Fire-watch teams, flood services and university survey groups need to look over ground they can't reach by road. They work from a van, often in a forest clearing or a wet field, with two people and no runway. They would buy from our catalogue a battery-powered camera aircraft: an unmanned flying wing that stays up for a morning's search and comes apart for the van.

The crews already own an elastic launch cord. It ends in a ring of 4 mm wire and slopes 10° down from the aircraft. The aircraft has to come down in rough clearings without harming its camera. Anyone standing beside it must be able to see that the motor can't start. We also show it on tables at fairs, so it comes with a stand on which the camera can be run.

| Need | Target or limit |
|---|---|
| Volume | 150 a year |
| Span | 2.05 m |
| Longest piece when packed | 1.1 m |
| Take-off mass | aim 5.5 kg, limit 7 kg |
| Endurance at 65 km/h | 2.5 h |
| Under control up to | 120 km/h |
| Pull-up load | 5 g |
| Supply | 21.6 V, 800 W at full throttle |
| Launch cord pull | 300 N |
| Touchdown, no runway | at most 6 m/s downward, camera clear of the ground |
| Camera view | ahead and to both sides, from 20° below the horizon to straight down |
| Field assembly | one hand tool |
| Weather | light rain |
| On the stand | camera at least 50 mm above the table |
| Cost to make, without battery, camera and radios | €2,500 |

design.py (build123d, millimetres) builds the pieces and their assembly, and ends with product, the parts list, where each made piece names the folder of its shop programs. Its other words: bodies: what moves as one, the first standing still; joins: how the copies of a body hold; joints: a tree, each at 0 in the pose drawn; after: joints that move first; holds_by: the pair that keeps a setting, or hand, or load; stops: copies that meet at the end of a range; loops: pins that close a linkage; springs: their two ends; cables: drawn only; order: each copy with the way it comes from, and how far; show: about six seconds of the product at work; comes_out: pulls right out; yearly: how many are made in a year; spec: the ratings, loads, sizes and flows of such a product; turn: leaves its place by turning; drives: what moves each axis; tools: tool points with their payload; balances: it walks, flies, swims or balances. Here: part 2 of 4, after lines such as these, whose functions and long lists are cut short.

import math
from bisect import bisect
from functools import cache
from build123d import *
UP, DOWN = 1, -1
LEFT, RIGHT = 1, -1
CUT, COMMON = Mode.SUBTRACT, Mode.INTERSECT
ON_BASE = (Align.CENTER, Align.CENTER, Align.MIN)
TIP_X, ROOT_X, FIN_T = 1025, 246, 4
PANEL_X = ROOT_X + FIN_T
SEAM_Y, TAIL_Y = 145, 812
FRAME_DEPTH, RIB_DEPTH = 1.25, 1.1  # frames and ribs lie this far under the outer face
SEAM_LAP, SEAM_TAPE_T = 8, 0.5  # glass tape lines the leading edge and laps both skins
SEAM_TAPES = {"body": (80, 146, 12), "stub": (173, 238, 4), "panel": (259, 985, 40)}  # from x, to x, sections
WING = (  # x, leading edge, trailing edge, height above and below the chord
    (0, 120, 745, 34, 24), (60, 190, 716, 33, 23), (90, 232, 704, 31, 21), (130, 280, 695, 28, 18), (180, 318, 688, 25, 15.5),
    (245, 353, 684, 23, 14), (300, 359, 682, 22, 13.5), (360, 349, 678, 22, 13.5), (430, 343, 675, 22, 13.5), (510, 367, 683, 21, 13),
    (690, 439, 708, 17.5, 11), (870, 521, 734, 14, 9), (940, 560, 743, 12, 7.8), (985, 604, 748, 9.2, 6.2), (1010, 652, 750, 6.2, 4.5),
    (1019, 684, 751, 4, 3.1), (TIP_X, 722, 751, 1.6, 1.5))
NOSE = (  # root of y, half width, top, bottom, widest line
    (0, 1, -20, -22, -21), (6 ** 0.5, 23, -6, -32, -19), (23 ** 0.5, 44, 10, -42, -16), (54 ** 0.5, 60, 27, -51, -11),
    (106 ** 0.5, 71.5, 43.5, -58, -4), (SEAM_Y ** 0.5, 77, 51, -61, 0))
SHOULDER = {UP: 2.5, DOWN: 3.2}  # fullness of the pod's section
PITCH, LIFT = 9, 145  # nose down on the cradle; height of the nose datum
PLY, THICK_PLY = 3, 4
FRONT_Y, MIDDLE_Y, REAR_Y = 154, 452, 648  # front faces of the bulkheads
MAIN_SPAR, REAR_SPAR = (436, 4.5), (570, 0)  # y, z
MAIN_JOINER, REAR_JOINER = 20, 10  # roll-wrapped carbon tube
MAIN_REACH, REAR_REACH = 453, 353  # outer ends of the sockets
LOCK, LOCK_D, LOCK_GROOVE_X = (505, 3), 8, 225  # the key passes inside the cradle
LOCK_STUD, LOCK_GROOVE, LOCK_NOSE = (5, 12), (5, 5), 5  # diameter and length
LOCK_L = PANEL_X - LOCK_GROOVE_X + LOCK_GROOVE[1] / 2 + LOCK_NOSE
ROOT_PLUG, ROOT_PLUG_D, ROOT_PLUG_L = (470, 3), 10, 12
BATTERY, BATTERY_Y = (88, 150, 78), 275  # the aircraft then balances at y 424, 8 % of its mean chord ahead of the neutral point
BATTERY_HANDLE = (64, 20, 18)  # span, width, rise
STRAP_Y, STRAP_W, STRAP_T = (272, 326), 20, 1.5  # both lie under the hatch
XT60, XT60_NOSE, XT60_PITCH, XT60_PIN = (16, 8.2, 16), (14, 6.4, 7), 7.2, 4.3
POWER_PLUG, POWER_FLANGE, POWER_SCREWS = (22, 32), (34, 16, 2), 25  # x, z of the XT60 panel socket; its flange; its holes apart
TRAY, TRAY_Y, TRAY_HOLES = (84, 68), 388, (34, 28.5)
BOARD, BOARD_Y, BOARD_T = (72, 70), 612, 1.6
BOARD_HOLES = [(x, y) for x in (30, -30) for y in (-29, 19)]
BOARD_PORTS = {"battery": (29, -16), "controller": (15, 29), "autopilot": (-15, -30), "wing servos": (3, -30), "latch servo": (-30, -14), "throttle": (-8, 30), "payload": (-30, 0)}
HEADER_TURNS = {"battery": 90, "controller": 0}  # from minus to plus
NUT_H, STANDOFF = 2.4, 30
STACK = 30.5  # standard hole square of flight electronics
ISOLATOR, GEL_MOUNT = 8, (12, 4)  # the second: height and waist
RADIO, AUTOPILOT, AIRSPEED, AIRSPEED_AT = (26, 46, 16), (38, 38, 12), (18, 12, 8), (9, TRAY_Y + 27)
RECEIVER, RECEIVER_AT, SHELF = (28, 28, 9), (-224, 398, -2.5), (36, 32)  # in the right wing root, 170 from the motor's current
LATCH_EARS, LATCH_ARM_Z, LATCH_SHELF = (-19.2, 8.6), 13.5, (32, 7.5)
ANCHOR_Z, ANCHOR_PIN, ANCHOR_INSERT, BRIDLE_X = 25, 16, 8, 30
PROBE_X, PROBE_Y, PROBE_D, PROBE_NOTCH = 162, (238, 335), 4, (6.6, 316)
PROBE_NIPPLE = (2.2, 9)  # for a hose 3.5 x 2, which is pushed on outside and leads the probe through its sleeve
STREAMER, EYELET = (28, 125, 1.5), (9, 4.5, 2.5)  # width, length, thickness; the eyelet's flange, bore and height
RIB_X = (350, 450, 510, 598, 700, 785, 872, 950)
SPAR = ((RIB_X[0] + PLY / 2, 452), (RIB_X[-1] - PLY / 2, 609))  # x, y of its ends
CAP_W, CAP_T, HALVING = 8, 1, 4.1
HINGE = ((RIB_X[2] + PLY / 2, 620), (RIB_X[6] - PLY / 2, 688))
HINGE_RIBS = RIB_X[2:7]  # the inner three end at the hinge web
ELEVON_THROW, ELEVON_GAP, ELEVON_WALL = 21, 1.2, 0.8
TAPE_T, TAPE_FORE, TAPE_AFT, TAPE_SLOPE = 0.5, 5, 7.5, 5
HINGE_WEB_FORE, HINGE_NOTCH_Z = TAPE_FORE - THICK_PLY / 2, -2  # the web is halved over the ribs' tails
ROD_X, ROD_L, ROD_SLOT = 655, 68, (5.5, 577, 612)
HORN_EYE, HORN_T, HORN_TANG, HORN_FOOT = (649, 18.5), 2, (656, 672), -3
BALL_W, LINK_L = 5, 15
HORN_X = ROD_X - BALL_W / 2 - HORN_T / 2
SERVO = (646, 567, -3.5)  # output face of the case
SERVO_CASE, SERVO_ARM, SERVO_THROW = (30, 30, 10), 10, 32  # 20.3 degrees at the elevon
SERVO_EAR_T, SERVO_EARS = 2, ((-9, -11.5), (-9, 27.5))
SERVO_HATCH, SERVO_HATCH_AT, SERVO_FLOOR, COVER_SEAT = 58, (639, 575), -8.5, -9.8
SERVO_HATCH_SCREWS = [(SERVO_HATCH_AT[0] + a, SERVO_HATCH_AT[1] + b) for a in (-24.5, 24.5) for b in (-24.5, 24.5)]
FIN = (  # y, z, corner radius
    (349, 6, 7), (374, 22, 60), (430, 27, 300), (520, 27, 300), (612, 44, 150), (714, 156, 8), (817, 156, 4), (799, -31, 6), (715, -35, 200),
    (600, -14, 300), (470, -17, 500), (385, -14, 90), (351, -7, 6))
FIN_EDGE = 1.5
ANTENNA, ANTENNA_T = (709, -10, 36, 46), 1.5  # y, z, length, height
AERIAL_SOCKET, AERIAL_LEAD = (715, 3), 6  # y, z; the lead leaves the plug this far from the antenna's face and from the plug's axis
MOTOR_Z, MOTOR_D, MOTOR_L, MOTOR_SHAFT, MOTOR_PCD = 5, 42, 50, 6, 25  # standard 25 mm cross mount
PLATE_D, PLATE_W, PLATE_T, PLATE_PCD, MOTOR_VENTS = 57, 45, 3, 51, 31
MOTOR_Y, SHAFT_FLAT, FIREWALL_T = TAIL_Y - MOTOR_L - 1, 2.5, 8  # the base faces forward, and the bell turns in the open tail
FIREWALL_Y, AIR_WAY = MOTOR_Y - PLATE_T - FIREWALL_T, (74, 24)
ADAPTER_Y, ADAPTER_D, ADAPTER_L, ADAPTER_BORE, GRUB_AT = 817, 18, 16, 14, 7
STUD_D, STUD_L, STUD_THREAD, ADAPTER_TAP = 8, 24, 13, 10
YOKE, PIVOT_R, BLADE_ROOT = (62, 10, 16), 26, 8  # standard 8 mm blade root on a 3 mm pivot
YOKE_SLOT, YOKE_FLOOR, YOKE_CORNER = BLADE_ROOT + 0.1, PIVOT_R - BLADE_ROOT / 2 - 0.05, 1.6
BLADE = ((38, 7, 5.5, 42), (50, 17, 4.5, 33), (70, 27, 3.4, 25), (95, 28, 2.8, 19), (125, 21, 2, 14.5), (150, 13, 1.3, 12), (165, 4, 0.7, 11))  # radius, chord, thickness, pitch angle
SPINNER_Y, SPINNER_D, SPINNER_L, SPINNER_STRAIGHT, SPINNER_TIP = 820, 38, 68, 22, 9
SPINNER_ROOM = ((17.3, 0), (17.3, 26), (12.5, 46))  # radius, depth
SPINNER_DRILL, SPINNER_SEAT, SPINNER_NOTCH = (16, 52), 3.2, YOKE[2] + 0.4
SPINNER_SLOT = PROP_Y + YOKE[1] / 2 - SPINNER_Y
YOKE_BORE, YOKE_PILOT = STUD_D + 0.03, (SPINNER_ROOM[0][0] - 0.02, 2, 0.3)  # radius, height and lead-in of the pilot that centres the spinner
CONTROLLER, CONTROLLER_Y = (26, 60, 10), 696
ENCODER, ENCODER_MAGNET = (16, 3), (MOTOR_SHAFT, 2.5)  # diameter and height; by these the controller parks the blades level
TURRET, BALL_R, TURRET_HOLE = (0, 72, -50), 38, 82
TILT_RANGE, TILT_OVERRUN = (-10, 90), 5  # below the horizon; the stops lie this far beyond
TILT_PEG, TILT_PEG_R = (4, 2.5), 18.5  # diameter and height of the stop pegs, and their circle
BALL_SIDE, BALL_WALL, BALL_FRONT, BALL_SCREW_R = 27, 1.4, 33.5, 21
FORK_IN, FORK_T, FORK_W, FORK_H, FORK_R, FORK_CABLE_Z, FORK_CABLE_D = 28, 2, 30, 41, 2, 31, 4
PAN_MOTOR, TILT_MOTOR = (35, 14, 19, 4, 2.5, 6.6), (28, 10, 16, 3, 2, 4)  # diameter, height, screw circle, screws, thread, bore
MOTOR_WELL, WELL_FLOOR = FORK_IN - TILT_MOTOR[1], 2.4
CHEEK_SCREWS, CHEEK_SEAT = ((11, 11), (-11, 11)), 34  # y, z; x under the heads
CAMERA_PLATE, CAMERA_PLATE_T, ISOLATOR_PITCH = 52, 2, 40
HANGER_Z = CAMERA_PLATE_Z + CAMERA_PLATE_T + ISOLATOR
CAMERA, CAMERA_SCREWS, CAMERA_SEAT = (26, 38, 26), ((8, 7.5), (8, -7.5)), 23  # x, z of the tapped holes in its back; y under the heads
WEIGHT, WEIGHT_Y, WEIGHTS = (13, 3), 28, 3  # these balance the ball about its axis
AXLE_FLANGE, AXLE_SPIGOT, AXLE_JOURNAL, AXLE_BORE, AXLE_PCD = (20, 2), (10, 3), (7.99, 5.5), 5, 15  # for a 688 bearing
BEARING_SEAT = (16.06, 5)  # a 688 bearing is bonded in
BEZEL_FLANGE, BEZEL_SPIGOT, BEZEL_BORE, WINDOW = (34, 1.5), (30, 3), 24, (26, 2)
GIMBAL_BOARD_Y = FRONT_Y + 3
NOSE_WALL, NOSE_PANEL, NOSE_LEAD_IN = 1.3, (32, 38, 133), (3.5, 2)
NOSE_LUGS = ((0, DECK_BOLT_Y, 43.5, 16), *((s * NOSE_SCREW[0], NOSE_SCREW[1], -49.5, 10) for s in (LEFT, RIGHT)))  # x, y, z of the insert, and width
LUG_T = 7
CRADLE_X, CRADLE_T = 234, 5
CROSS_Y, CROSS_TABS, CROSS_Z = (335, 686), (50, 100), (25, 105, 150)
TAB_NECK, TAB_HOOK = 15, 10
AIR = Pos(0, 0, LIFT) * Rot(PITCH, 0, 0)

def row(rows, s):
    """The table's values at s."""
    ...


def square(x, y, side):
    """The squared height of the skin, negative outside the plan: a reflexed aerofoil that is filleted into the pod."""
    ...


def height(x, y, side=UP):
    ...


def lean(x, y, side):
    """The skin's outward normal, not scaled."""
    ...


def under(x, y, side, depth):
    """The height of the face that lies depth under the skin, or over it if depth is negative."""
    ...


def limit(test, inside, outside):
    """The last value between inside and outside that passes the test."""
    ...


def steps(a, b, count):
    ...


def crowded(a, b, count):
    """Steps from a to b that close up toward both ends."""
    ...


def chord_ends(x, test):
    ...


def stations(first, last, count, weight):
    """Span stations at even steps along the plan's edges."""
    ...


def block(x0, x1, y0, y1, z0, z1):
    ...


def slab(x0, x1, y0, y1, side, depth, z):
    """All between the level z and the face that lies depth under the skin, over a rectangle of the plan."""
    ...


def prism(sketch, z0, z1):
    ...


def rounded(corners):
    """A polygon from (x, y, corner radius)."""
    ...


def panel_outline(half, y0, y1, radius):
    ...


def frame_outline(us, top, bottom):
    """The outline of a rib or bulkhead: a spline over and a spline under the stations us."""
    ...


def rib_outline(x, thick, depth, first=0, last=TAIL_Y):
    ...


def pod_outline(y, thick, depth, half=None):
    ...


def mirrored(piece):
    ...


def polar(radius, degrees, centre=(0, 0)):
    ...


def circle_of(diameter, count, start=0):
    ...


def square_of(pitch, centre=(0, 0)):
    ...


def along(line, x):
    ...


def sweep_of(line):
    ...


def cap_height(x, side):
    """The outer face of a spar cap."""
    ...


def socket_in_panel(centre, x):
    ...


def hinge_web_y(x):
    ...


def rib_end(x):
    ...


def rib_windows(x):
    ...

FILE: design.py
def make_rib(x):
    spar = along(SPAR, x)
    with BuildPart() as part:
        with BuildSketch():
            add(rib_outline(x, PLY, RIB_DEPTH, row(WING, x)[0] + SEAM_LAP + 2, rib_end(x) + THICK_PLY))
            if x in HINGE_RIBS:
                with Locations((hinge_web_y(x), HINGE_NOTCH_Z)):
                    Rectangle(THICK_PLY + 0.8, 20, align=(Align.MIN, Align.MIN), mode=CUT)
            for centre, joiner, reach in ((MAIN_SPAR, MAIN_JOINER, MAIN_REACH), (REAR_SPAR, REAR_JOINER, REAR_REACH)):
                if x < reach:
                    with Locations(socket_in_panel(centre, x)):
                        Circle(joiner / 2 + 1.1, mode=CUT)
            for y, z, length, high in rib_windows(x):
                with Locations((y, z)):
                    SlotOverall(length, high, mode=CUT)
            if x in RIB_X[1:]:  # halved over the spar web
                with Locations((spar, 3)):
                    Rectangle(HALVING, 30, align=(Align.CENTER, Align.MAX), mode=CUT)
            if x in RIB_X[1:-1]:  # notched for the caps
                for side in (UP, DOWN):
                    with Locations((spar, side * (cap_height(x, side) - CAP_T - 0.1 + 5))):
                        Rectangle(CAP_W + 1.5, 10, mode=CUT)
        extrude(amount=PLY / 2, both=True)
    return part.part


def spar_stations(inset):
    """Distances along the spar, and the span station of a distance."""
    length = math.dist(*SPAR)
    return steps(inset, length - inset, 14), lambda s: SPAR[0][0] + s * math.cos(sweep_of(SPAR))


def make_spar_web():
    ss, x_at = spar_stations(0.4)
    with BuildPart() as part:
        with BuildSketch():
            add(frame_outline(ss, lambda s: cap_height(x_at(s), UP) - CAP_T - 0.04, lambda s: cap_height(x_at(s), DOWN) - CAP_T - 0.04))
            with Locations(*[((x - SPAR[0][0]) / math.cos(sweep_of(SPAR)), 3) for x in RIB_X[1:-1]]):
                Rectangle(HALVING, 30, align=(Align.CENTER, Align.MIN), mode=CUT)
            with Locations((ss[-1] - 1, 3)):  # tenon for the last rib
                Rectangle(PLY + 3, 7, align=(Align.MIN, Align.MAX))
        extrude(amount=PLY / 2, both=True)
    return part.part


def make_spar_cap(side):
    ss, x_at = spar_stations(1.2)
    outer = lambda s: side * cap_height(x_at(s), side)
    with BuildPart() as part:
        extrude(frame_outline(ss, lambda s: outer(s) + CAP_T * (side == DOWN), lambda s: CAP_T * (side == UP) - outer(s)), amount=CAP_W / 2, both=True)
    return part.part


HINGE_ENDS = [Vector(x, y, round(under(x, y, UP, RIB_DEPTH + 0.1) - TAPE_T / 2, 2)) for x, y in HINGE]
HINGE_AXIS = (HINGE_ENDS[1] - HINGE_ENDS[0]).normalized()
HINGE_L = (HINGE_ENDS[1] - HINGE_ENDS[0]).length
TAPE_PLACE = Plane(HINGE_ENDS[0], HINGE_AXIS, HINGE_AXIS.cross(Vector(0, 0, 1).cross(HINGE_AXIS))).location * Rot(-TAPE_SLOPE, 0, 0)


def hinge_z(x):
    return along([(p.X, p.Z) for p in HINGE_ENDS], x)


def make_hinge_tape():
    with BuildPart() as part:
        with BuildSketch():
            with Locations((HINGE_L / 2, (TAPE_AFT - TAPE_FORE) / 2)):
                Rectangle(HINGE_L - 10, TAPE_AFT + TAPE_FORE)
        extrude(amount=TAPE_T / 2, both=True)
    return part.part


def make_hinge_web():
    a = sweep_of(HINGE)
    ss = steps(-PLY - 0.5, math.dist(*HINGE) + PLY - 0.5, 10)
    x_at = lambda s: HINGE[0][0] + s * math.cos(a)
    rise = (TAPE_FORE - THICK_PLY) * math.tan(math.radians(TAPE_SLOPE)) - TAPE_T / 2
    with BuildPart() as part:
        with BuildSketch():
            add(frame_outline(ss, lambda s: hinge_z(x_at(s)) + rise, lambda s: under(x_at(s), along(HINGE, x_at(s)) - 1, DOWN, RIB_DEPTH)))
            with Locations(*[((x - HINGE[0][0] - HINGE_WEB_FORE * math.sin(a)) / math.cos(a), HINGE_NOTCH_Z) for x in HINGE_RIBS]):
                Rectangle(HALVING, 20, align=(Align.CENTER, Align.MAX), mode=CUT)
        extrude(amount=THICK_PLY / 2, both=True)
    return part.part


def elevon_section(x, wall):
    """The elevon at x, or the room inside it. Its nose is bevelled under the hinge."""
    hinge, tail = along(HINGE, x), row(WING, x)[1]
    bevel = (hinge_z(x) + height(x, hinge, DOWN)) * math.tan(math.radians(ELEVON_THROW + 2))
    upper = [Vector(x, y, height(x, y, UP) - wall) for y in steps(hinge + (TAPE_AFT + 1.5 if wall else 0.6), tail - (15 if wall else 0.05), 4)]
    lower = [Vector(x, y, wall - height(x, y, DOWN)) for y in steps(hinge + (TAPE_AFT + 1.5 if wall else 0.6 + bevel), tail - (15 if wall else 0.05), 4)]
    knee = Vector(x, upper[0].Y, hinge_z(x) - 0.6)
    return Wire([Edge.make_spline(upper, parameters=list(range(5))), Edge.make_line(upper[-1], lower[-1]), Edge.make_spline(lower[::-1], parameters=list(range(5))),
                 *([Edge.make_line(lower[0], upper[0])] if wall else [Edge.make_line(lower[0], knee), Edge.make_line(knee, upper[0])])])


@cache
def make_left_elevon():
    x0, x1 = HINGE[0][0] + ELEVON_GAP, HINGE[1][0] - ELEVON_GAP
    with BuildPart() as part:
        add(Solid.make_loft([elevon_section(x, 0) for x in steps(x0, x1, 6)]))
        for a, b in ((x0 - 1, HORN_X - 4), (HORN_X + 4, x1 + 1)):  # rooms, open at the ends
            add(Solid.make_loft([elevon_section(x, ELEVON_WALL + 0.05) for x in steps(a, b, 4)]), mode=CUT)
        with Locations(TAPE_PLACE * Pos(HINGE_L / 2, 0, 0)):
            Box(HINGE_L - 9, 2 * TAPE_AFT + 0.4, TAPE_T + 0.2, mode=CUT)
        add(block(HORN_X - HORN_T / 2 - 0.1, HORN_X + HORN_T / 2 + 0.1, HORN_TANG[0] - 0.1, HORN_TANG[1] + 0.1, HORN_FOOT, 20), mode=CUT)
    return part.part


def make_right_elevon():
    return mirrored(make_left_elevon())


def make_horn():
    y, z = HORN_EYE
    top = lambda at: round(height(HORN_X, at) + 0.2, 1)
    fore, aft = HORN_TANG
    with BuildPart() as part:
        with BuildSketch():
            add(rounded([(y, top(y), 0), (fore, top(fore), 0), (fore, HORN_FOOT, 0), (aft, HORN_FOOT, 0), (aft, top(aft) + 2, 0), (y + 3, z + 4, 4), (y - 5, z + 4, 3.5)]))
            with Locations(HORN_EYE):
                Circle(1.1, mode=CUT)
        extrude(amount=HORN_T / 2, both=True)
    return part.part


@cache
def make_left_servo_frame():
    x, y = SERVO_HATCH_AT
    half = SERVO_HATCH / 2
    with BuildPart() as part:
        add(slab(x - half - 4, x + half + 4, y - half - 4, y + half + 4, DOWN, RIB_DEPTH, SERVO[2]))
        with Locations((x, y, SERVO_FLOOR - 5)):
            Box(SERVO_HATCH + 0.8, SERVO_HATCH + 0.8, 10, mode=CUT)
        with Locations((x, y, 0)):
            Box(52, 38, 30, mode=CUT)
            Box(38, 52, 30, mode=CUT)
        with Locations(*[(a, b, 0) for a, b in SERVO_HATCH_SCREWS]):
            Hole(0.85, 12)
    return part.part


@cache
def make_left_servo_cover():
    x, y = SERVO_HATCH_AT
    half = SERVO_HATCH / 2
    with BuildPart() as part:
        add(slab(x - half - 1, x + half + 1, y - half - 1, y + half + 1, DOWN, 0.01, SERVO_FLOOR))
        add(prism(Pos(x, 0) * panel_outline(half, y - half, y + half, 4), -20, 0), mode=COMMON)
        with Locations(*[(SERVO[0] + a, SERVO[1] + b, SERVO_FLOOR) for a, b in SERVO_EARS]):
            Cylinder(2.8, SERVO[2] - SERVO_EAR_T / 2 - SERVO_FLOOR, align=ON_BASE)
        with Locations(*[(SERVO[0] + a, SERVO[1] + b, SERVO[2] - SERVO_EAR_T / 2) for a, b in SERVO_EARS]):
            Hole(0.85, 5.2)
        for a, b in SERVO_HATCH_SCREWS:
            with Locations(Location((a, b, COVER_SEAT), (180, 0, 0))):
                Hole(1.25, 6)
                Cylinder(2.4, 5, align=ON_BASE, mode=CUT)
    return part.part


def make_right_servo_frame():
    return mirrored(make_left_servo_frame())


def make_right_servo_cover():
    return mirrored(make_left_servo_cover())


def fin_holes():
    return [(MAIN_SPAR, MAIN_JOINER + 0.3), (REAR_SPAR, REAR_JOINER + 0.5), (LOCK, LOCK_D + 0.4), (ROOT_PLUG, ROOT_PLUG_D - 1.6)]


def make_fin():
    with BuildPart() as part:
        extrude(rounded(FIN), amount=FIN_T / 2, both=True)
        fillet([edge for face in part.faces().filter_by(Axis.Z) for edge in face.edges()], FIN_EDGE)
        for centre, d in fin_holes():
            with Locations(centre):
                Cylinder(d / 2, 2 * FIN_T, mode=CUT)
    return part.part


def make_lock_pin():
    """The shoulder lies on z = 0, the stud below it."""
    r, stud, root = LOCK_D / 2 - 0.02, LOCK_STUD[0] / 2, LOCK_GROOVE[0] / 2
    far = LOCK_L - LOCK_NOSE
    return turned((0, -LOCK_STUD[1]), (stud - 0.5, -LOCK_STUD[1]), (stud, 0.5 - LOCK_STUD[1]), (stud, 0), (r, 0), (r, far - LOCK_GROOVE[1]), (root, far - LOCK_GROOVE[1]),
                  (root, far), (r, far), (r, LOCK_L - 1), (r - 1, LOCK_L), (0, LOCK_L))


def turned(*profile):
    """A round piece about z from its half section (radius, z)."""
    with BuildPart() as part:
        with BuildSketch(Plane.XZ):
            Polygon(*profile, align=None)
        revolve(axis=Axis.Z)
    return part.part


# ================================================================ drive
def make_firewall():
    with BuildPart() as part:
        with BuildSketch():
            add(pod_outline(FIREWALL_Y, FIREWALL_T, FRAME_DEPTH))
            with BuildSketch(mode=CUT), Locations((0, MOTOR_Z)):  # the cooling air and the motor's leads pass beside the plate
                Circle(MOTOR_VENTS / 2 + 4)
                RectangleRounded(*AIR_WAY, 9)
            with Locations(*[(x, y + MOTOR_Z) for x, y in circle_of(PLATE_PCD, 4, 45)]):
                Circle(1.5, mode=CUT)  # M3
        extrude(amount=FIREWALL_T / 2, both=True)
    return part.part


def make_motor_plate():
    with BuildPart() as part:
        with BuildSketch():
            Circle(PLATE_D / 2)
            Rectangle(PLATE_W, PLATE_D, mode=COMMON)
            Circle(5, mode=CUT)
            with Locations(*circle_of(MOTOR_PCD, 4)):
                Circle(1.7, mode=CUT)
            with Locations(*circle_of(PLATE_PCD, 4, 45)):
                Circle(1.6, mode=CUT)
            with Locations(*circle_of(MOTOR_VENTS, 4, 45)):  # cooling air enters the motor here
                Circle(4, mode=CUT)
        extrude(amount=PLATE_T / 2, both=True)
    return part.part


def drilled(d, depth):
    """The half section of a drilled hole's bottom: depth is negative for one that comes from above."""
    point = depth + math.copysign(0.27 * d, depth)
    return (d / 2, depth), (0.05 * d, point), (0, point)


def make_propeller_adapter():
    r, stud, end = ADAPTER_D / 2, STUD_D / 2, ADAPTER_L + STUD_L
    with BuildPart() as part:
        add(turned((0, 0), (r - 0.5, 0), (r, 0.5), (r, ADAPTER_L), (stud, ADAPTER_L), (stud, end - 0.8), (stud - 0.8, end), (0, end)))
        add(turned((0, 0), (MOTOR_SHAFT / 2 + 0.01, 0), *drilled(MOTOR_SHAFT + 0.02, ADAPTER_BORE)), mode=CUT)
        add(Pos(0, 0, end) * turned((0, 0), (1.5, 0), (1.5, -ADAPTER_TAP), (1.25, -ADAPTER_TAP), *drilled(2.5, -ADAPTER_TAP - 2)), mode=CUT)  # M3
        with Locations(Location((0, 0, GRUB_AT), (90, 0, 0))):
            Cylinder(2, 2 * ADAPTER_D, mode=CUT)  # M4 from both sides
    return part.part


def yoke_outline():
    x, half, slot = YOKE[0] / 2, YOKE[2] / 2, YOKE_SLOT / 2
    end = [(x, -half, 2), (x, -slot, 0.5), (YOKE_FLOOR, -slot, YOKE_CORNER), (YOKE_FLOOR, slot, YOKE_CORNER), (x, slot, 0.5), (x, half, 2)]
    return rounded(end + [(-a, -b, r) for a, b, r in end])


def make_propeller_yoke():
    """The shaft is z, the pivots lie along y."""
    radius, high, lead_in = YOKE_PILOT
    with BuildPart() as part:
        with Locations((0, 0, YOKE[1] / 2)):
            Cylinder(radius, high, align=ON_BASE)
            chamfer(part.faces().sort_by(Axis.Z)[-1].edges(), lead_in)
            Box(YOKE[0], YOKE[2], high, align=ON_BASE, mode=COMMON)
        extrude(yoke_outline(), amount=YOKE[1] / 2, both=True)
        Cylinder(YOKE_BORE / 2, YOKE[1] + 2 * high, mode=CUT)
        for s in (1, -1):
            with Locations(Location((s * PIVOT_R, 0, 0), (90 * s, 0, 0))):
                Cylinder(1.5, YOKE[2], mode=CUT)  # M3
                Cylinder(1.55, YOKE[2], align=ON_BASE, mode=CUT)
    return part.part


def make_spinner():
    r = SPINNER_D / 2
    with BuildPart() as part:
        with BuildSketch(Plane.XZ):
            with BuildLine():
                Polyline((SPINNER_TIP / 2, SPINNER_L), (0, SPINNER_L), (0, 0), (r, 0), (r, SPINNER_STRAIGHT))
                TangentArc((r, SPINNER_STRAIGHT), (SPINNER_TIP / 2, SPINNER_L), tangent=(0, 1))
            make_face()
        revolve(axis=Axis.Z)
        add(turned((0, 0), *SPINNER_ROOM, (SPINNER_DRILL[0] / 2, SPINNER_ROOM[-1][1]), *drilled(*SPINNER_DRILL)), mode=CUT)
        with Locations((0, 0, SPINNER_L)):
            CounterBoreHole(1.7, 3, SPINNER_SEAT)
        Box(2 * SPINNER_D, SPINNER_NOTCH, SPINNER_SLOT, align=ON_BASE, mode=CUT)
    return part.part


# ================================================================ camera module
def nose_section(y, wall=0):
    root = math.sqrt(y)
    half, top, bottom, mid = row(NOSE, root)
    rate = [(b - a) / ((root + 0.01) ** 2 - y) for a, b in zip(row(NOSE, root), row(NOSE, root + 0.01))]
    half, top, bottom = (v - way * wall * math.hypot(1, min(abs(r), 3)) for v, way, r in zip((half, top, bottom), (1, 1, -1), rate))
    points = []
    for a in steps(0, 2 * math.pi, 32)[:-1]:
        power = 2 + (SHOULDER[UP if math.sin(a) > 0 else DOWN] - 2) * root / NOSE[-1][0]
        points.append((half * math.copysign(abs(math.cos(a)) ** (2 / power), math.cos(a)), y, mid + (top - mid if math.sin(a) > 0 else mid - bottom) * math.sin(a)))
    return Wire([Edge.make_spline(points[24:] + points[:24], periodic=True, parameters=list(range(33)))])


@cache
def nose_form(wall=0):
    first, last = (1.6, SEAM_Y - 3) if wall > 0 else (0.1, SEAM_Y)
    return Solid.make_loft([nose_section(root ** 2, wall) for root in steps(math.sqrt(first + wall * (wall > 0)), math.sqrt(last), 14)])


def make_nose_shell():
    x, y, _ = TURRET
    rear, spigot, (lead, taper) = Plane.XZ.offset(-SEAM_Y), pod_outline(SEAM_Y, 1, FRAME_DEPTH + 0.1), NOSE_LEAD_IN
    with BuildPart() as part:
        add(nose_form())
        extrude(rear * spigot, amount=FRONT_Y - SEAM_Y - lead, dir=(0, 1, 0))  # spigot and its lead-in
        loft([Plane.XZ.offset(lead - FRONT_Y) * spigot, Plane.XZ.offset(-FRONT_Y) * pod_outline(SEAM_Y, 1, FRAME_DEPTH + taper)])
        add(nose_form(NOSE_WALL), mode=CUT)
        extrude(rear.offset(5) * pod_outline(SEAM_Y, 1, 3.4), amount=FRONT_Y - SEAM_Y + 3, dir=(0, 1, 0), mode=CUT)
        with BuildSketch(Plane.XZ.offset(-FRONT_Y)):
            with Locations((0, -32)):
                RectangleRounded(76, 20, 9)
            with Locations((0, 25)):
                RectangleRounded(40, 12, 5)
            with Locations((54, -8), (-54, -8)):
                Circle(13)
        extrude(amount=3, mode=CUT)
        for a, b, c, width in NOSE_LUGS:  # they pass the front bulkhead, and are screwed from outside
            out, end, root = math.copysign(1, c), b + 7, under(a, SEAM_Y, UP if c > 0 else DOWN, 2.6) - abs(c)
            lug = [(SEAM_Y, root), (FRONT_Y - lead, root), (FRONT_Y - 1, LUG_T / 2), (end - 3, LUG_T / 2), (end, LUG_T / 2 - 1.5), (end, 1.5 - LUG_T / 2), (end - 3, -LUG_T / 2), (FRONT_Y - 3, -LUG_T / 2)]
            extrude(Plane.YZ.offset(a) * rounded([(u, c + out * v, 0) for u, v in lug]), amount=width / 2, both=True)
            with Locations((a, b, c + out * (LUG_T - 5) / 2)):
                Cylinder(2, 5, mode=CUT)  # heat-set insert M3
                Cylinder(1.7, 2 * LUG_T, mode=CUT)
        with Locations(*[Location((a, GIMBAL_BOARD_Y, b), (90, 0, 0)) for a, b in square_of(STACK)]):
            Cylinder(2.8, 7, align=ON_BASE)
            Cylinder(0.85, 7, align=ON_BASE, mode=CUT)
        with BuildPart(mode=Mode.PRIVATE) as hangers:  # the turret's isolators hang from these
            with Locations(*[(a, b, HANGER_Z) for a, b in square_of(ISOLATOR_PITCH, (x, y))]):
                Cylinder(4.8, 40, align=ON_BASE)
            add(nose_form(NOSE_WALL / 2), mode=COMMON)
        add(hangers.part)
        with Locations(*[(a, b, HANGER_Z + 2.5) for a, b in square_of(ISOLATOR_PITCH, (x, y))]):
            Cylinder(3.2, 40, align=ON_BASE, mode=CUT)
            Hole(1.7, 3)
        with Locations((x, y, -80)):
            Cylinder(TURRET_HOLE / 2, 62, align=ON_BASE, mode=CUT)
    return part.part


def make_nose_panel():
    half, y0, y1 = NOSE_PANEL
    with BuildPart() as part:
        add(nose_form(-1.1) & prism(rounded([(half - 3, y0, 6), (half, y1, 30), (-half, y1, 30), (3 - half, y0, 6)]), 0, 70))
        add(nose_form(-0.15), mode=CUT)
    return part.part


def make_camera_plate():
    with BuildPart() as part:
        with BuildSketch():
            RectangleRounded(CAMERA_PLATE, CAMERA_PLATE, 6)
            Circle(3.5, mode=CUT)
            with Locations(*circle_of(PAN_MOTOR[2], PAN_MOTOR[3], 45)):
                Circle(1.4, mode=CUT)
            with Locations(*square_of(ISOLATOR_PITCH)):
                Circle(1.7, mode=CUT)
            with Locations((0, 21)):  # way for the pan motor's lead
                Circle(2.5, mode=CUT)
        extrude(amount=CAMERA_PLATE_T / 2, both=True)
    return part.part


def fork_holes(hand):
    """Holes (y, z, diameter) in the fork's motor leg or its axle leg."""
    screws = [(*p, 2.4) for p in circle_of(TILT_MOTOR[2], TILT_MOTOR[3], 270)] if hand == LEFT else [(*p, 2) for p in circle_of(AXLE_PCD, 2)]
    return [(0, 0, AXLE_BORE if hand == LEFT else AXLE_SPIGOT[0] + 0.2), (0, FORK_CABLE_Z, FORK_CABLE_D), *screws]


def make_gimbal_fork():
    out, top, low = FORK_IN + FORK_T, FORK_H + FORK_T, -FORK_W / 2
    leg = [(out, top, FORK_R + FORK_T), (out, low, 0), (FORK_IN, low, 0), (FORK_IN, FORK_H, FORK_R)]
    with BuildPart() as part:
        extrude(Plane.XZ * rounded(leg + [(-x, z, r) for x, z, r in leg[::-1]]), amount=FORK_W / 2, both=True)
        with BuildSketch(Plane.YZ):
            Circle(FORK_W / 2)
            Rectangle(FORK_W, top, align=(Align.CENTER, Align.MIN))
        extrude(amount=out, both=True, mode=COMMON)
        for hand in (LEFT, RIGHT):
            for y, z, d in [*fork_holes(hand), *[(*spot, 2) for spot in CHEEK_SCREWS]]:
                with Locations(Location((hand * out, y, z), (0, 90, 0))):
                    Cylinder(d / 2, 2 * FORK_T, mode=CUT)
        with Locations((0, 0, top)):
            Hole(2.1, FORK_T)
            with Locations(*circle_of(PAN_MOTOR[2], PAN_MOTOR[3], 45)):
                Hole(1.4, FORK_T)
    return part.part


def ball_half(hand):
    """Half of the camera ball: x is the tilt axis, the lens looks along -y."""
    along_x = lambda x, z=0: Location((hand * x, 0, z), (0, hand * 90, 0))
    camera_screws = [Location((x, CAMERA[1] / 2, z), (-90, 0, 0)) for x, z in CAMERA_SCREWS]
    weight_seat = Location((WEIGHTS * WEIGHT[1] / 2, WEIGHT_Y, 0), (0, 90, 0))
    with BuildPart(mode=Mode.PRIVATE) as inside:
        Sphere(BALL_R - BALL_WALL, rotation=(0, 90, 0))
        add(block(hand * -1, hand * (BALL_SIDE - BALL_WALL), -BALL_FRONT + 4, BALL_R, -BALL_R, BALL_R), mode=COMMON)
        for y in (-CAMERA[1] / 2, CAMERA[1] / 2):  # cradle for the camera
            with Locations((0, y, 0)):
                Box(2 * BALL_R, 4, CAMERA[2] + 5, mode=CUT)
        with Locations(along_x(0, BALL_SCREW_R), along_x(0, -BALL_SCREW_R)):
            Cylinder(3.75, 2 * BALL_R, mode=CUT)
        if hand == LEFT:  # bosses for the camera's screws and for the balance weights
            with Locations(*camera_screws):
                Cylinder(3.6, BALL_R, align=ON_BASE, mode=CUT)
            with Locations(weight_seat):
                Cylinder(3.5, BALL_R, align=ON_BASE, mode=CUT)
        with Locations(along_x(MOTOR_WELL - WELL_FLOOR if hand == LEFT else BALL_SIDE - 6.5)):
            Cylinder(16.4 if hand == LEFT else 10.5, 20, align=ON_BASE, mode=CUT)
    with BuildPart() as part:
        Sphere(BALL_R, rotation=(0, 90, 0))
        add(block(0, hand * BALL_SIDE, -BALL_FRONT, BALL_R + 1, -BALL_R - 1, BALL_R + 1), mode=COMMON)
        add(inside.part, mode=CUT)
        with Locations((0, -0.15, 0)):  # the camera's back is screwed to the rear rib
            Box(*(size + 0.3 for size in CAMERA), mode=CUT)
        with Locations(Location((0, 0, 0), (90, 0, 0))):
            Cylinder(10.5, BALL_R, align=ON_BASE, mode=CUT)
            with Locations((0, 0, BALL_FRONT - 5)):
                Cylinder(BEZEL_SPIGOT[0] / 2 + 0.1, 6, align=ON_BASE, mode=CUT)
        screws = [along_x(0, s * BALL_SCREW_R) for s in (1, -1)]
        if hand == LEFT:
            with Locations(along_x(MOTOR_WELL)):
                Cylinder(TILT_MOTOR[0] / 2 + 1, 20, align=ON_BASE, mode=CUT)
                Hole(2.5, WELL_FLOOR)
                with Locations(*circle_of(TILT_MOTOR[2], TILT_MOTOR[3])):
                    Hole(1.2, WELL_FLOOR)
            with Locations(*screws):
                Cylinder(2.2, 2, mode=Mode.ADD)  # pilots
                Cylinder(0.85, 17, mode=CUT)
            with Locations(*camera_screws), Locations((0, 0, BALL_R - CAMERA[1] / 2)):
                CounterBoreHole(1.2, 2.3, BALL_R - CAMERA_SEAT, BALL_R - CAMERA[1] / 2)
            with Locations(weight_seat):
                Cylinder(1.15, 9, align=ON_BASE, mode=CUT)
        else:
            with Locations(along_x(BALL_SIDE)):
                CounterBoreHole(6.8, BEARING_SEAT[0] / 2, BEARING_SEAT[1], 7)
            with Locations(*screws):
                Cylinder(2.35, 2.2, mode=CUT)
                Cylinder(1.25, 6, mode=CUT)
                with Locations((0, 0, 2.5)):
                    Cylinder(2.5, BALL_R, align=ON_BASE, mode=CUT)
            meets = math.degrees(math.acos((FORK_W + TILT_PEG[0]) / 2 / TILT_PEG_R)) - TILT_OVERRUN
            pegs = [Pos(0, *polar(TILT_PEG_R, angle - end)) * along_x(BALL_SIDE) for angle, end in zip((180 - meets, meets), TILT_RANGE)]
            with Locations(*pegs):  # they meet the edges of the fork's leg, so that a hand can't wind up the camera's lead
                Cylinder(TILT_PEG[0] / 2, TILT_PEG[1], align=ON_BASE)
    return part.part


def make_motor_ball_half():
    return ball_half(LEFT)


def make_bearing_ball_half():
    return ball_half(RIGHT)


def make_cheek_cap():
    out = FORK_IN + FORK_T
    with BuildPart() as part:
        Sphere(BALL_R, rotation=(0, 0, 180))
        Sphere(BALL_R - 1.2, rotation=(0, 0, 180), mode=CUT)
        add(block(FORK_IN, BALL_R + 1, -BALL_R, BALL_R, -BALL_R, BALL_R), mode=COMMON)
        screws = [Location((out, y, z), (0, 90, 0)) for y, z in CHEEK_SCREWS]
        with Locations(*screws):
            Cylinder(3, CHEEK_SEAT - out + 0.2, align=ON_BASE)
        add(block(0, out, -FORK_W / 2 - 0.3, FORK_W / 2 + 0.3, 0.1, BALL_R), mode=CUT)
        add(block(0, out + 3, -2, 2, 10, BALL_R), mode=CUT)  # way for the lead
        with Locations(*screws), Locations((0, 0, BALL_R - out)):
            CounterBoreHole(1.2, 2.2, BALL_R - CHEEK_SEAT, BALL_R - out)
    return part.part


@cache
def make_balance_weight():
    with BuildPart() as part:
        Cylinder(WEIGHT[0] / 2, WEIGHT[1])
        Cylinder(1.6, WEIGHT[1], mode=CUT)
    return part.part


def make_tilt_axle():
    (flange, a), (spigot, b), (journal, c) = AXLE_FLANGE, AXLE_SPIGOT, AXLE_JOURNAL
    with BuildPart() as part:
        add(turned((AXLE_BORE / 2, 0), (flange / 2, 0), (flange / 2, a), (spigot / 2, a), (spigot / 2, a + b), (journal / 2, a + b),
                   (journal / 2, a + b + c - 0.4), (journal / 2 - 0.4, a + b + c), (AXLE_BORE / 2, a + b + c)))
        with Locations(*circle_of(AXLE_PCD, 2)):
            Cylinder(1.2, 2 * a, mode=CUT)
    return part.part


def make_lens_bezel():
    (flange, a), (spigot, b), seat = BEZEL_FLANGE, BEZEL_SPIGOT, WINDOW[0] / 2 + 0.15
    return turned((BEZEL_BORE / 2, 0), (flange / 2, 0), (flange / 2, a), (spigot / 2, a), (spigot / 2, a + b - 0.4), (spigot / 2 - 0.4, a + b), (seat, a + b), (seat, a), (BEZEL_BORE / 2, a))


def make_power_board():
    with BuildPart() as part:
        with BuildSketch():
            RectangleRounded(*BOARD, 3)
            with Locations(*BOARD_HOLES):
                Circle(1.6, mode=CUT)
            with Locations(*[Location(BOARD_PORTS[name], turn) for name, turn in HEADER_TURNS.items()]), GridLocations(XT60_PITCH, 0, 2, 1):
                Circle(XT60_PIN / 2 + 0.1, mode=CUT)
        extrude(amount=BOARD_T)
    return part.part


# ================================================================ cradle
def on_floor(y, z):
    p = (AIR * Pos(0, y, z)).position
    return p.Y, p.Z


def make_cradle_side():
    faces = (CRADLE_X - CRADLE_T / 2, CRADLE_X + CRADLE_T / 2)
    nose = row(WING, faces[0])[0]
    seat = [on_floor(y, -max(under(x, y, DOWN, -0.06) for x in faces)) for y in crowded(nose + 4, 660, 20)]
    horn, heel = on_floor(nose - 1, 10), on_floor(nose - 1, -4)
    with BuildPart() as part:
        with BuildSketch():
            with BuildLine():
                add(Edge.make_spline(seat, parameters=list(range(len(seat)))))
                Polyline(seat[0], heel, horn, (horn[0] - 7, horn[1] - 2))
                ThreePointArc((horn[0] - 7, horn[1] - 2), (301, 90), (286, 0))
                Line((286, 0), (728, 0))
                ThreePointArc((728, 0), (716, 130), (seat[-1][0] + 14, seat[-1][1] - 3))
                Line((seat[-1][0] + 14, seat[-1][1] - 3), seat[-1])
            make_face()
            add(rounded([(371, -10, 0), (646, -10, 0), (636, 180, 60), (384, 138, 60)]), mode=CUT)
            with Locations(*[(y, z) for y in CROSS_Y for z in CROSS_TABS]):
                Rectangle(CRADLE_T + 0.4, TAB_NECK + TAB_HOOK + 1, align=(Align.CENTER, Align.MIN), mode=CUT)
        extrude(amount=CRADLE_T / 2, both=True)
    return part.part

def make_cradle_cross_plate():
    inner, outer = CRADLE_X - CRADLE_T / 2 - 0.2, CRADLE_X + CRADLE_T / 2 + 0.2
    foot, dip, top = CROSS_Z
    end = [(inner, foot, 2)]
    for z in CROSS_TABS:
        end += [(inner, z, 0), (outer, z, 0), (outer, z - TAB_HOOK, 2), (outer + 11, z - TAB_HOOK, 4), (outer + 11, z + TAB_NECK, 4), (inner, z + TAB_NECK, 0)]
    end += [(inner, top, 4), (inner - 25, top, 40), (90, dip, 300)]
    with BuildPart() as part:
        extrude(rounded(end + [(-x, z, r) for x, z, r in end[::-1]]), amount=CRADLE_T / 2, both=True)
    return part.part


# ================================================================ bought: fasteners
CAP_HEADS = {2: (3.8, 2, 1.5), 3: (5.5, 3, 2.5)}  # ISO 4762: head, height, key
BUTTON_HEADS = {2.5: (4.7, 1.4, 1.5), 3: (5.7, 1.65, 2), 4: (7.6, 2.2, 2.5)}  # ISO 7380
PAN_HEADS = {2: (4, 1.6), 2.2: (4.2, 1.83), 2.9: (5.5, 2.41)}  # ISO 7045, and the screws for plastics
NUTS = {2: (4, 1.6), 3: (5.5, NUT_H), 5: (8, 4.7), 8: (13, 6.8)}  # ISO 4032
LOCK_NUTS = {2: 2.2, 3: 4, 5: 6.2, 8: 9.2}  # ISO 7040: height
WASHERS = {5: (5.3, 10, 1), 8: (8.4, 16, 1.6)}  # ISO 7089


def hexagon(across, z0, z1):
    with BuildSketch() as sketch:
        RegularPolygon(across / 2, 6, major_radius=False)
    return prism(sketch.sketch, z0, z1)


def tube(outer, bore, z0, z1):
    return turned((bore / 2, z0), (outer / 2, z0), (outer / 2, z1), (bore / 2, z1))


def socketed(piece, key, top, depth):
    with BuildPart() as part:
        add(piece)
        add(hexagon(key, top - depth, top + 1), mode=CUT)
    return part.part


@cache
def make_cap_screw(d, length):
    head, high, key = CAP_HEADS[d]
    return socketed(turned((0, -length), (d / 2, -length), (d / 2, 0), (head / 2, 0), (head / 2, high - 0.2), (head / 2 - 0.2, high), (0, high)), key, high, 0.55 * high)


@cache
def make_button_screw(d, length):
    head, high, key = BUTTON_HEADS[d]
    with BuildPart() as part:
        with BuildSketch(Plane.XZ):
            with BuildLine():
                Polyline((0.65 * key, high), (0, high), (0, -length), (d / 2, -length), (d / 2, 0), (head / 2, 0), (head / 2, 0.3))
                RadiusArc((0.65 * key, high), (head / 2, 0.3), d)
            make_face()
        revolve(axis=Axis.Z)
    return socketed(part.part, key, high, 0.6 * high)


@cache
def make_pan_screw(d, length, point=0.3):
    head, high = PAN_HEADS[d]
    with BuildPart() as part:
        add(turned((0, -length), (d / 2 - point / 2, -length), (d / 2, point - length), (d / 2, 0), (head / 2, 0), (head / 2, high - 0.6), (head / 2 - 0.7, high), (0, high)))
        with Locations((0, 0, high)):
            Box(d, 0.5, high, mode=CUT)
            Box(0.5, d, high, mode=CUT)
    return part.part


def make_tapping_screw(length, d=2.2):
    return make_pan_screw(d, length, 0.8 * d)


@cache
def make_set_screw():
    return socketed(turned((0, -6), (1.25, -6), (2, -5.25), (2, 0), (0, 0)), 2, 0, 2.5)


@cache
def make_shoulder_screw():
    """ISO 7379, 6 x 16, M5. The shoulder's end lies on z = 0."""
    top = ANCHOR_PIN + 4.5
    return socketed(turned((0, -9.5), (2, -9.5), (2.5, -9), (2.5, -2.4), (1.93, -2.4), (1.93, 0), (3, 0), (3, ANCHOR_PIN), (5, ANCHOR_PIN), (5, top - 0.4), (4.6, top), (0, top)), 3, top, 2.4)


@cache
def make_nut(d):
    with BuildPart() as part:
        add(hexagon(NUTS[d][0], 0, NUTS[d][1]))
        Cylinder(d / 2, 20, mode=CUT)
    return part.part


@cache
def make_lock_nut(d):
    (across, body), high = NUTS[d], LOCK_NUTS[d]
    with BuildPart() as part:
        add(make_nut(d))
        add(turned((d / 2, body), (0.47 * across, body), (0.47 * across, (body + 2 * high) / 3), (0.4 * across, high), (d / 2, high)))
    return part.part


@cache
def make_washer(d):
    bore, outer, thick = WASHERS[d]
    return tube(outer, bore, 0, thick)


@cache
def make_insert(d, length):
    return tube(d + 1, d, -length, 0)


@cache
def make_standoff():
    with BuildPart() as part:
        add(hexagon(5.5, 0, STANDOFF))
        with Locations((0, 0, 0), (0, 0, STANDOFF)):
            Cylinder(1.5, 16, mode=CUT)
    return part.part


@cache
def make_isolator():
    r = ISOLATOR / 2
    return turned((0, -6), (1.5, -6), (1.5, 0), (r, 0), (r, ISOLATOR), (1.5, ISOLATOR), (1.5, ISOLATOR - 4.5), (0, ISOLATOR - 4.5))


@cache
def make_gel_mount():
    (high, waist), r = GEL_MOUNT, ISOLATOR / 2
    return turned((0, -6), (1.5, -6), (1.5, 0), (r, 0), (r, 1.5), (waist / 2, 2.5), (waist / 2, high - 6), (r, high - 5), (r, high), (1.5, high), (1.5, high - 4.5), (0, high - 4.5))


# ================================================================ bought: carbon tubes
def make_spar_tube(joiner):
    return tube(joiner + 2, joiner + 0.1, -ROOT_X, ROOT_X)


@cache
def make_socket(joiner, reach):
    """Its outer end is plugged, so that the joiner stays in the middle."""
    outer, bore, length = joiner / 2 + 1, joiner / 2 + 0.05, reach - PANEL_X
    return turned((bore, 0), (outer, 0), (outer, length), (0, length), (0, length - 2.8), (bore, length - 2.8))


def make_joiner(joiner, reach):
    outer, bore, end = joiner / 2, 0.4 * joiner, reach - 3
    return turned((bore, -end), (outer - 0.5, -end), (outer, 0.5 - end), (outer, end - 0.5), (outer - 0.5, end), (bore, end))


# ================================================================ bought: glass tape
def seam_section(x, depth):
    """The tape's section, square to the leading edge at x."""
    y = chord_ends(x, lambda y: square(x, y, UP) > 0)[0]
    out = lean(x, y, UP).normalized()
    heel = Vector(x, y, 0) - Vector(out.X, out.Y, 0) * SEAM_LAP
    rays = [Vector(out.X * ahead, out.Y * ahead, up) for ahead, up in (polar(1, a) for a in steps(-60, 60, 10))]
    inside = lambda p, d: abs(p.Z) < under(p.X, p.Y, UP if p.Z > 0 else DOWN, d)
    outer, inner = ([heel + ray * limit(lambda r: inside(heel + ray * r, d), 0, 2 * SEAM_LAP) for ray in rays] for d in (depth, depth + SEAM_TAPE_T))
    curves = [Edge.make_spline(points, parameters=list(range(len(rays)))) for points in (outer, inner[::-1])]
    return Wire([curves[0], Edge.make_line(outer[-1], inner[-1]), curves[1], Edge.make_line(inner[0], outer[0])])


def make_seam_tape(run, hand):
    first, last, count = SEAM_TAPES[run]
    with BuildPart() as part:
        add(Solid.make_loft([seam_section(x, RIB_DEPTH if run == "panel" else FRAME_DEPTH) for x in stations(first, last, count, 1)]))
    return part.part if hand == LEFT else mirrored(part.part)


# ================================================================ bought: drives
def make_motor_stator():
    """The mounting face lies on z = 0, the windings above it."""
    bore = MOTOR_SHAFT / 2 + 0.1
    with BuildPart() as part:
        add(turned((bore, 0), (18, 0), (MOTOR_D / 2, 3), (MOTOR_D / 2, 10), (17.2, 10), (17.2, MOTOR_L - 5), (bore, MOTOR_L - 5)))
        with Locations(*circle_of(MOTOR_PCD, 4)):
            Cylinder(1.5, 7, align=ON_BASE, mode=CUT)
        with Locations(*circle_of(MOTOR_VENTS, 4, 45)):  # air slots
            Cylinder(3.5, MOTOR_L, align=ON_BASE, mode=CUT)
    return part.part


def make_encoder_magnet():
    """It sits on the front end of the motor's shaft, in the motor's own axes."""
    d, high = ENCODER_MAGNET
    return turned((0, 1 - high), (d / 2, 1 - high), (d / 2, 1), (0, 1))


def make_shaft_encoder():
    d, high = ENCODER
    return turned((0, -high), (d / 2, -high), (d / 2, 0), (0, 0))


def make_motor_rotor():
    r, shaft, end = MOTOR_D / 2, MOTOR_SHAFT / 2, ADAPTER_Y + ADAPTER_BORE - 1 - MOTOR_Y
    with BuildPart() as part:
        add(turned((0, end), (shaft - 0.4, end), (shaft, end - 0.4), (shaft, MOTOR_L), (r - 2, MOTOR_L), (r, MOTOR_L - 2), (r, 10.5), (17.6, 10.5), (17.6, MOTOR_L - 4), (shaft, MOTOR_L - 4),
                   (shaft, 1), (0, 1)))
        with Locations(*[(x, y, MOTOR_L) for x, y in circle_of(24, 6)]):
            Cylinder(3.5, 8.2, mode=CUT)
        add(block(-shaft, shaft, SHAFT_FLAT, MOTOR_SHAFT, end - 11, end), mode=CUT)
    return part.part


@cache
def make_blade():
    """It pivots about y and lies along x. The square heel of its root is the stop. It is left-handed, so its drag draws the propeller nut tight."""
    half = BLADE_ROOT / 2
    neck = BLADE[0][0] - PIVOT_R
    with BuildPart() as part:
        extrude(Plane.XZ * rounded([(-half, -half, 0), (neck - 2, -half, 0), (neck - 2, half, 0), (-half, half, half)]), amount=half, both=True)
        chamfer([edge for face in part.faces().filter_by(Axis.Y) for edge in face.edges()], 1.1)
        sections = [Plane.YZ.offset(radius - PIVOT_R - 3 * (radius == BLADE[0][0])) * Rot(0, 0, -pitch) * Wire([Edge.make_ellipse(chord / 2, thick / 2)])
                    for radius, chord, thick, pitch in BLADE]
        add(Solid.make_loft(sections))
        Cylinder(1.55, 2 * BLADE_ROOT, rotation=(90, 0, 0), mode=CUT)
    return part.part


@cache
def make_wing_servo_case():
    """The output is x, and its face lies on x = 0."""
    wide, long, thick = SERVO_CASE
    with BuildPart() as part:
        add(block(-wide, 0, -7, long - 7, -thick / 2, thick / 2))
        fillet(part.edges().filter_by(Axis.X), 1.5)
        with BuildSketch(Plane.XY.offset(-SERVO_EAR_T / 2)):
            with Locations((SERVO_EARS[0][0], (SERVO_EARS[0][1] + SERVO_EARS[1][1]) / 2)):
                SlotCenterToCenter(SERVO_EARS[1][1] - SERVO_EARS[0][1], 7, rotation=90)
            with Locations(*SERVO_EARS):
                Circle(1.2, mode=CUT)
        extrude(amount=SERVO_EAR_T)
        Cylinder(2.6, 6, rotation=(0, 90, 0), mode=CUT)
    return part.part


@cache
def make_wing_servo_arm():
    face = ROD_X - BALL_W / 2 - SERVO[0]
    with BuildPart() as part:
        with BuildSketch(Plane.YZ.offset(face)):
            Circle(3.8)
            with Locations((0, SERVO_ARM / 2)):
                SlotCenterToCenter(SERVO_ARM, 5.5, rotation=90)
            with Locations((0, SERVO_ARM)):
                Circle(1, mode=CUT)
        extrude(amount=-3)
        with Locations(Location((-2.9, 0, 0), (0, 90, 0))):
            Cylinder(2.5, face, align=ON_BASE)
    return part.part


def link_ball(radius):
    with BuildPart() as part:
        Sphere(radius)
        Box(8, 8, 3.8, mode=COMMON)
    return part.part


@cache
def make_link_ball():
    with BuildPart() as part:
        add(link_ball(BALL_W / 2))
        Cylinder(1.62, BALL_W)
        Cylinder(1.03, BALL_W, mode=CUT)
    return part.part


@cache
def make_link_socket():
    """The ball's bore is z, the shank lies along x."""
    with BuildPart() as part:
        Cylinder(3.5, 3)
        with Locations(Location((3, 0, 0), (0, 90, 0))):
            Cylinder(1.45, 3, align=ON_BASE)
        with Locations(Location((5, 0, 0), (0, 90, 0))):
            Cylinder(2, LINK_L - 5, align=ON_BASE)
        with Locations(Location((LINK_L, 0, 0), (0, 90, 0))):
            Hole(1, 9)
        add(link_ball(BALL_W / 2 + 0.04), mode=CUT)
    return part.part


@cache
def make_pushrod():
    return turned((0, -ROD_L), (1, -ROD_L), (1, 0), (0, 0))


def make_latch_servo_case():
    mid = sum(LATCH_EARS) / 2
    with BuildPart() as part:
        with Locations((mid, 0, -15.9)):
            Box(22.8, 12.2, 22.7, align=ON_BASE)
        fillet(part.edges().filter_by(Axis.Z), 0.6)
        with BuildSketch():
            with Locations((mid, 0)):
                RectangleRounded(32.3, 12.2, 1)
            with Locations(*[(x, 0) for x in LATCH_EARS]):
                Circle(1.1, mode=CUT)
        extrude(amount=2.5)
        with Locations((0, 0, 6.8)):
            Cylinder(5.8, 4, align=ON_BASE)
            with Locations((-6.6, 0, 0)):
                Cylinder(2.8, 4, align=ON_BASE)
        with Locations((0, 0, 10.8)):
            Hole(2.6, 2)
    return part.part


def make_latch_servo_arm():
    with BuildPart() as part:
        add(turned((0, 8.9), (2.4, 8.9), (2.4, 11.3), (3.6, 11.3), (3.6, 15), (1.8, 15), (1.8, 16), (0, 16)))
        extrude(Plane.XY.offset(LATCH_ARM_Z) * rounded([(0, -2.6, 0), (18, -1.5, 1.4), (18, 1.5, 1.4), (0, 2.6, 0)]), amount=1.5, dir=(0, 0, 1))
    return part.part


def make_gimbal_stator(motor):
    """The mounting face lies on z = 0."""
    d, high, screws, count, thread, bore = motor
    base = 0.35 * high
    with BuildPart() as part:
        add(turned((bore / 2, 0), (d / 2, 0), (d / 2, base), (d / 2 - 3, base), (d / 2 - 3, high - base - 0.2), (bore / 2, high - base - 0.2)))
        with Locations(*circle_of(screws, count)):
            Cylinder(thread / 2, base, align=ON_BASE, mode=CUT)
    return part.part


def make_gimbal_rotor(motor):
    d, high, screws, count, thread, bore = motor
    base = 0.35 * high
    with BuildPart() as part:
        add(turned((bore / 2, high), (d / 2, high), (d / 2, base + 0.3), (d / 2 - 2.8, base + 0.3), (d / 2 - 2.8, high - base), (bore / 2, high - base)))
        with Locations(*[(x, y, high) for x, y in circle_of(screws, count)]):
            Hole(thread / 2, base - 0.3)
    return part.part


def make_slip_ring_case():
    return turned((0, 1), (4.5, 1), (4.5, 0), (3.25, 0), (3.25, -10), (1.85, -10), (1.85, -7), (0, -7))


def make_slip_ring_rotor():
    return turned((0, -7.1), (1.75, -7.1), (1.75, -14), (0, -14))


def make_bearing_ring(bore, outer):
    return tube(outer, bore, 0, 5)


# ================================================================ bought: electrics and equipment
def cased(size, radius, ears=(), ear_t=BOARD_T):
    """A unit in a case with rounded corners, and ears for M3 screws."""
    with BuildPart() as part:
        with BuildSketch():
            RectangleRounded(size[0], size[1], radius)
        extrude(amount=size[2])
        chamfer(part.faces().sort_by(Axis.Z)[-1].edges(), 0.8)
        if ears:
            with Locations(*ears):
                Cylinder(3.5, size[2], align=ON_BASE, mode=CUT)
                with BuildSketch():
                    with Locations(*[(x * 0.95, y * 0.95) for x, y in ears]):
                        RectangleRounded(9, 10, 2)
            extrude(amount=ear_t)
            with Locations(*ears):
                Cylinder(1.6, 10, mode=CUT)
    return part.part


def make_battery():
    span, width, rise = BATTERY_HANDLE
    arch = lambda d: Plane.XZ.offset(BATTERY_Y - sum(STRAP_Y) / 2) * panel_outline(span / 2 + d, BATTERY[2] - 20, BATTERY[2] + rise + d, 12 + d)
    with BuildPart(mode=Mode.PRIVATE) as handle:
        extrude(arch(1), amount=width / 2, both=True)
        extrude(arch(0), amount=width, both=True, mode=CUT)
    with BuildPart() as part:
        Box(*BATTERY, align=ON_BASE)
        fillet(part.edges(), 4)
        add(handle.part)
    return part.part


@cache
def make_strap():
    half, top, t = BATTERY[0] / 2, BATTERY[2], STRAP_T
    ring = lambda d: rounded([(half + d, -PLY - d, 0.6 + d), (half + d, top + d, 4 + d), (-half - d, top + d, 4 + d), (-half - d, -PLY - d, 0.6 + d)])
    with BuildPart() as part:
        extrude(Plane.XZ * ring(t), amount=STRAP_W / 2, both=True)
        extrude(Plane.XZ * ring(0), amount=STRAP_W, both=True, mode=CUT)
        add(block(-20, 14, -STRAP_W / 2, STRAP_W / 2, top + t, top + 2 * t))  # the end that is folded back
    return part.part


def xt60(male, back):
    """Half of an XT60 pair: the halves meet on z = 0, and this one's body lies below."""
    wide, thick, deep = XT60_NOSE
    with BuildPart() as part:
        add(block(-XT60[0] / 2, XT60[0] / 2, -XT60[1] / 2, XT60[1] / 2, -back, 0))
        if male:
            Box(wide, thick, 2 * deep, mode=CUT)
        else:
            Box(wide + 0.04, thick + 0.04, deep - 0.2, align=ON_BASE)
    return part.part


def make_power_socket():
    with BuildPart() as part:
        with BuildSketch():
            RectangleRounded(*POWER_FLANGE[:2], 3)
            Rectangle(*XT60[:2], mode=CUT)
            with GridLocations(POWER_SCREWS, 0, 2, 1):
                Circle(1.6, mode=CUT)
        extrude(amount=-POWER_FLANGE[2])
        add(xt60(True, XT60[2]))
    return part.part


def make_power_plug():
    return xt60(False, 12)


def make_header(male):
    back = XT60[2] if male else XT60[2] / 2
    with BuildPart() as part:
        add(xt60(male, back))
        with Locations((0, 0, -back - 1.5)), GridLocations(XT60_PITCH, 0, 2, 1):
            Cylinder(XT60_PIN / 2, 3)
    return part.part


def make_angled_plug(male):
    return xt60(male, (XT60[2] if male else XT60[2] / 2) + 2)


@cache
def make_root_socket():
    r = ROOT_PLUG_D / 2
    return turned((r - 1.02, 0), (r, 0), (r, ROOT_PLUG_L), (0, ROOT_PLUG_L), (0, 6.5), (r - 1.02, 6.5))


@cache
def make_root_plug():
    r = ROOT_PLUG_D / 2
    return turned((0, -FIN_T - 6), (r - 1.6, -FIN_T - 6), (r - 1, -FIN_T - 5.4), (r - 1, 0), (r, 0), (r, ROOT_PLUG_L), (0, ROOT_PLUG_L))


@cache
def make_radio():
    return cased(RADIO, 2, ((0, TRAY_HOLES[1]), (0, -TRAY_HOLES[1])))


def make_autopilot():
    return cased(AUTOPILOT, 4, square_of(STACK), 2.5)


def make_airspeed_sensor():
    return cased(AIRSPEED, 1.5)


def make_receiver():
    return cased(RECEIVER, 3)


def make_speed_controller():
    with BuildPart() as part:
        add(cased(CONTROLLER, 2))
        with Locations((0, 0, CONTROLLER[2])), GridLocations(4, 0, 5, 1):  # cooling ribs
            Box(2, CONTROLLER[1] - 16, 5, mode=CUT)
    return part.part


def make_gimbal_board():
    with BuildPart() as part:
        with BuildSketch():
            RectangleRounded(36, 36, 3)
            with Locations(*square_of(STACK)):
                Circle(1.25, mode=CUT)
        extrude(amount=BOARD_T)
        Box(22, 30, 5, align=ON_BASE)
    return part.part


def make_camera():
    with BuildPart() as part:
        Box(CAMERA[0], CAMERA[2], CAMERA[1])
        fillet(part.edges().filter_by(Axis.Z), 2)
        with Locations((0, 0, CAMERA[1] / 2)):
            Cylinder(10, 11, align=ON_BASE)
        with Locations(*[(x, y, -CAMERA[1] / 2) for x, y in CAMERA_SCREWS]):
            Cylinder(1, 5, align=ON_BASE, mode=CUT)
    return part.part


def make_window():
    return turned((0, 0), (WINDOW[0] / 2, 0), (WINDOW[0] / 2, WINDOW[1]), (0, WINDOW[1]))


@cache
def make_antenna():
    length, high = ANTENNA[2:]
    with BuildPart() as part:
        extrude(rounded([(0, 0, 2), (length, 0, 2), (length, high, 12), (0, high, 12)]), amount=ANTENNA_T / 2, both=True)
    return part.part


@cache
def make_aerial_socket():
    return turned((0, 0), (2.5, 0), (2.5, 4), (1.8, 4), (1.8, 1), (0, 1))


@cache
def make_aerial_plug():
    """It is drawn in its socket's axes, and its lead leaves along -x."""
    with BuildPart() as part:
        add(turned((0, 1.5), (1.82, 1.5), (1.82, 4), (2.8, 4), (2.8, 8), (0, 8)))
        with Locations(Location((0, 0, AERIAL_LEAD), (0, -90, 0))):
            Cylinder(1.3, AERIAL_LEAD, align=ON_BASE)
    return part.part


def make_probe():
    length, r, (nipple, reach) = PROBE_Y[1] - PROBE_Y[0], PROBE_D / 2, PROBE_NIPPLE
    return turned((0.6, 0), (r - 0.8, 0), (r, 2), (r, length - reach), (nipple / 2, length - reach), (nipple / 2, length - 3), (nipple / 2 + 0.25, length - 3), (0.9, length), (0.6, length))


def make_arming_socket():
    return turned((0, -14), (2.5, -14), (2.5, 0), (2, 0), (2, -9), (0, -9))


def make_arming_plug():
    return turned((0, -8), (2.02, -8), (2.02, 0), (2.4, 0), (2.4, 9), (0, 9))


def make_arming_grommet():
    return turned((1.8, -7), (2.5, -7), (2.5, 0), (4.5, 0), (4.5, 1), (3.5, 2), (1.8, 2))


@cache
def make_fork_grommet():
    bore, groove, lip = 1.25, FORK_CABLE_D / 2, FORK_CABLE_D / 2 + 1
    return turned((bore, -0.8), (lip, -0.8), (lip, 0), (groove, 0), (groove, FORK_T), (lip, FORK_T), (lip, FORK_T + 0.8), (bore, FORK_T + 0.8))


def make_lead_bush():
    seat = AXLE_BORE / 2 + 0.2
    return turned((1.5, 0.2), (seat, 0.2), (seat, FORK_T), (3.5, FORK_T), (3.5, FORK_T + 0.8), (1.5, FORK_T + 0.8))


def set_eyelet(place):
    flange, bore, high = EYELET
    with Locations(place):
        Cylinder(flange / 2, high)
        Cylinder(bore / 2, high, mode=CUT)


def make_probe_cover():
    """A rubber cap along y, and the warning streamer that hangs plumb from it."""
    wide, long, thick = STREAMER
    with BuildPart() as part:
        with Locations(Rot(-90, 0, 0)):
            add(turned((0, -3), (3.2, -3), (3.2, 22), (PROBE_D / 2 - 0.15, 22), (PROBE_D / 2 - 0.15, 0), (0, 0)))
        with Locations(Location((0, 14, 0), (-PITCH, 0, 0))):
            add(block(-0.6, 0.6, -0.6, 0.6, -2.6, -20))
            add(block(-wide / 2, wide / 2, -thick / 2, thick / 2, -18, -18 - long))
            set_eyelet(Location((0, 0, -26), (90, 0, 0)))
    return part.part
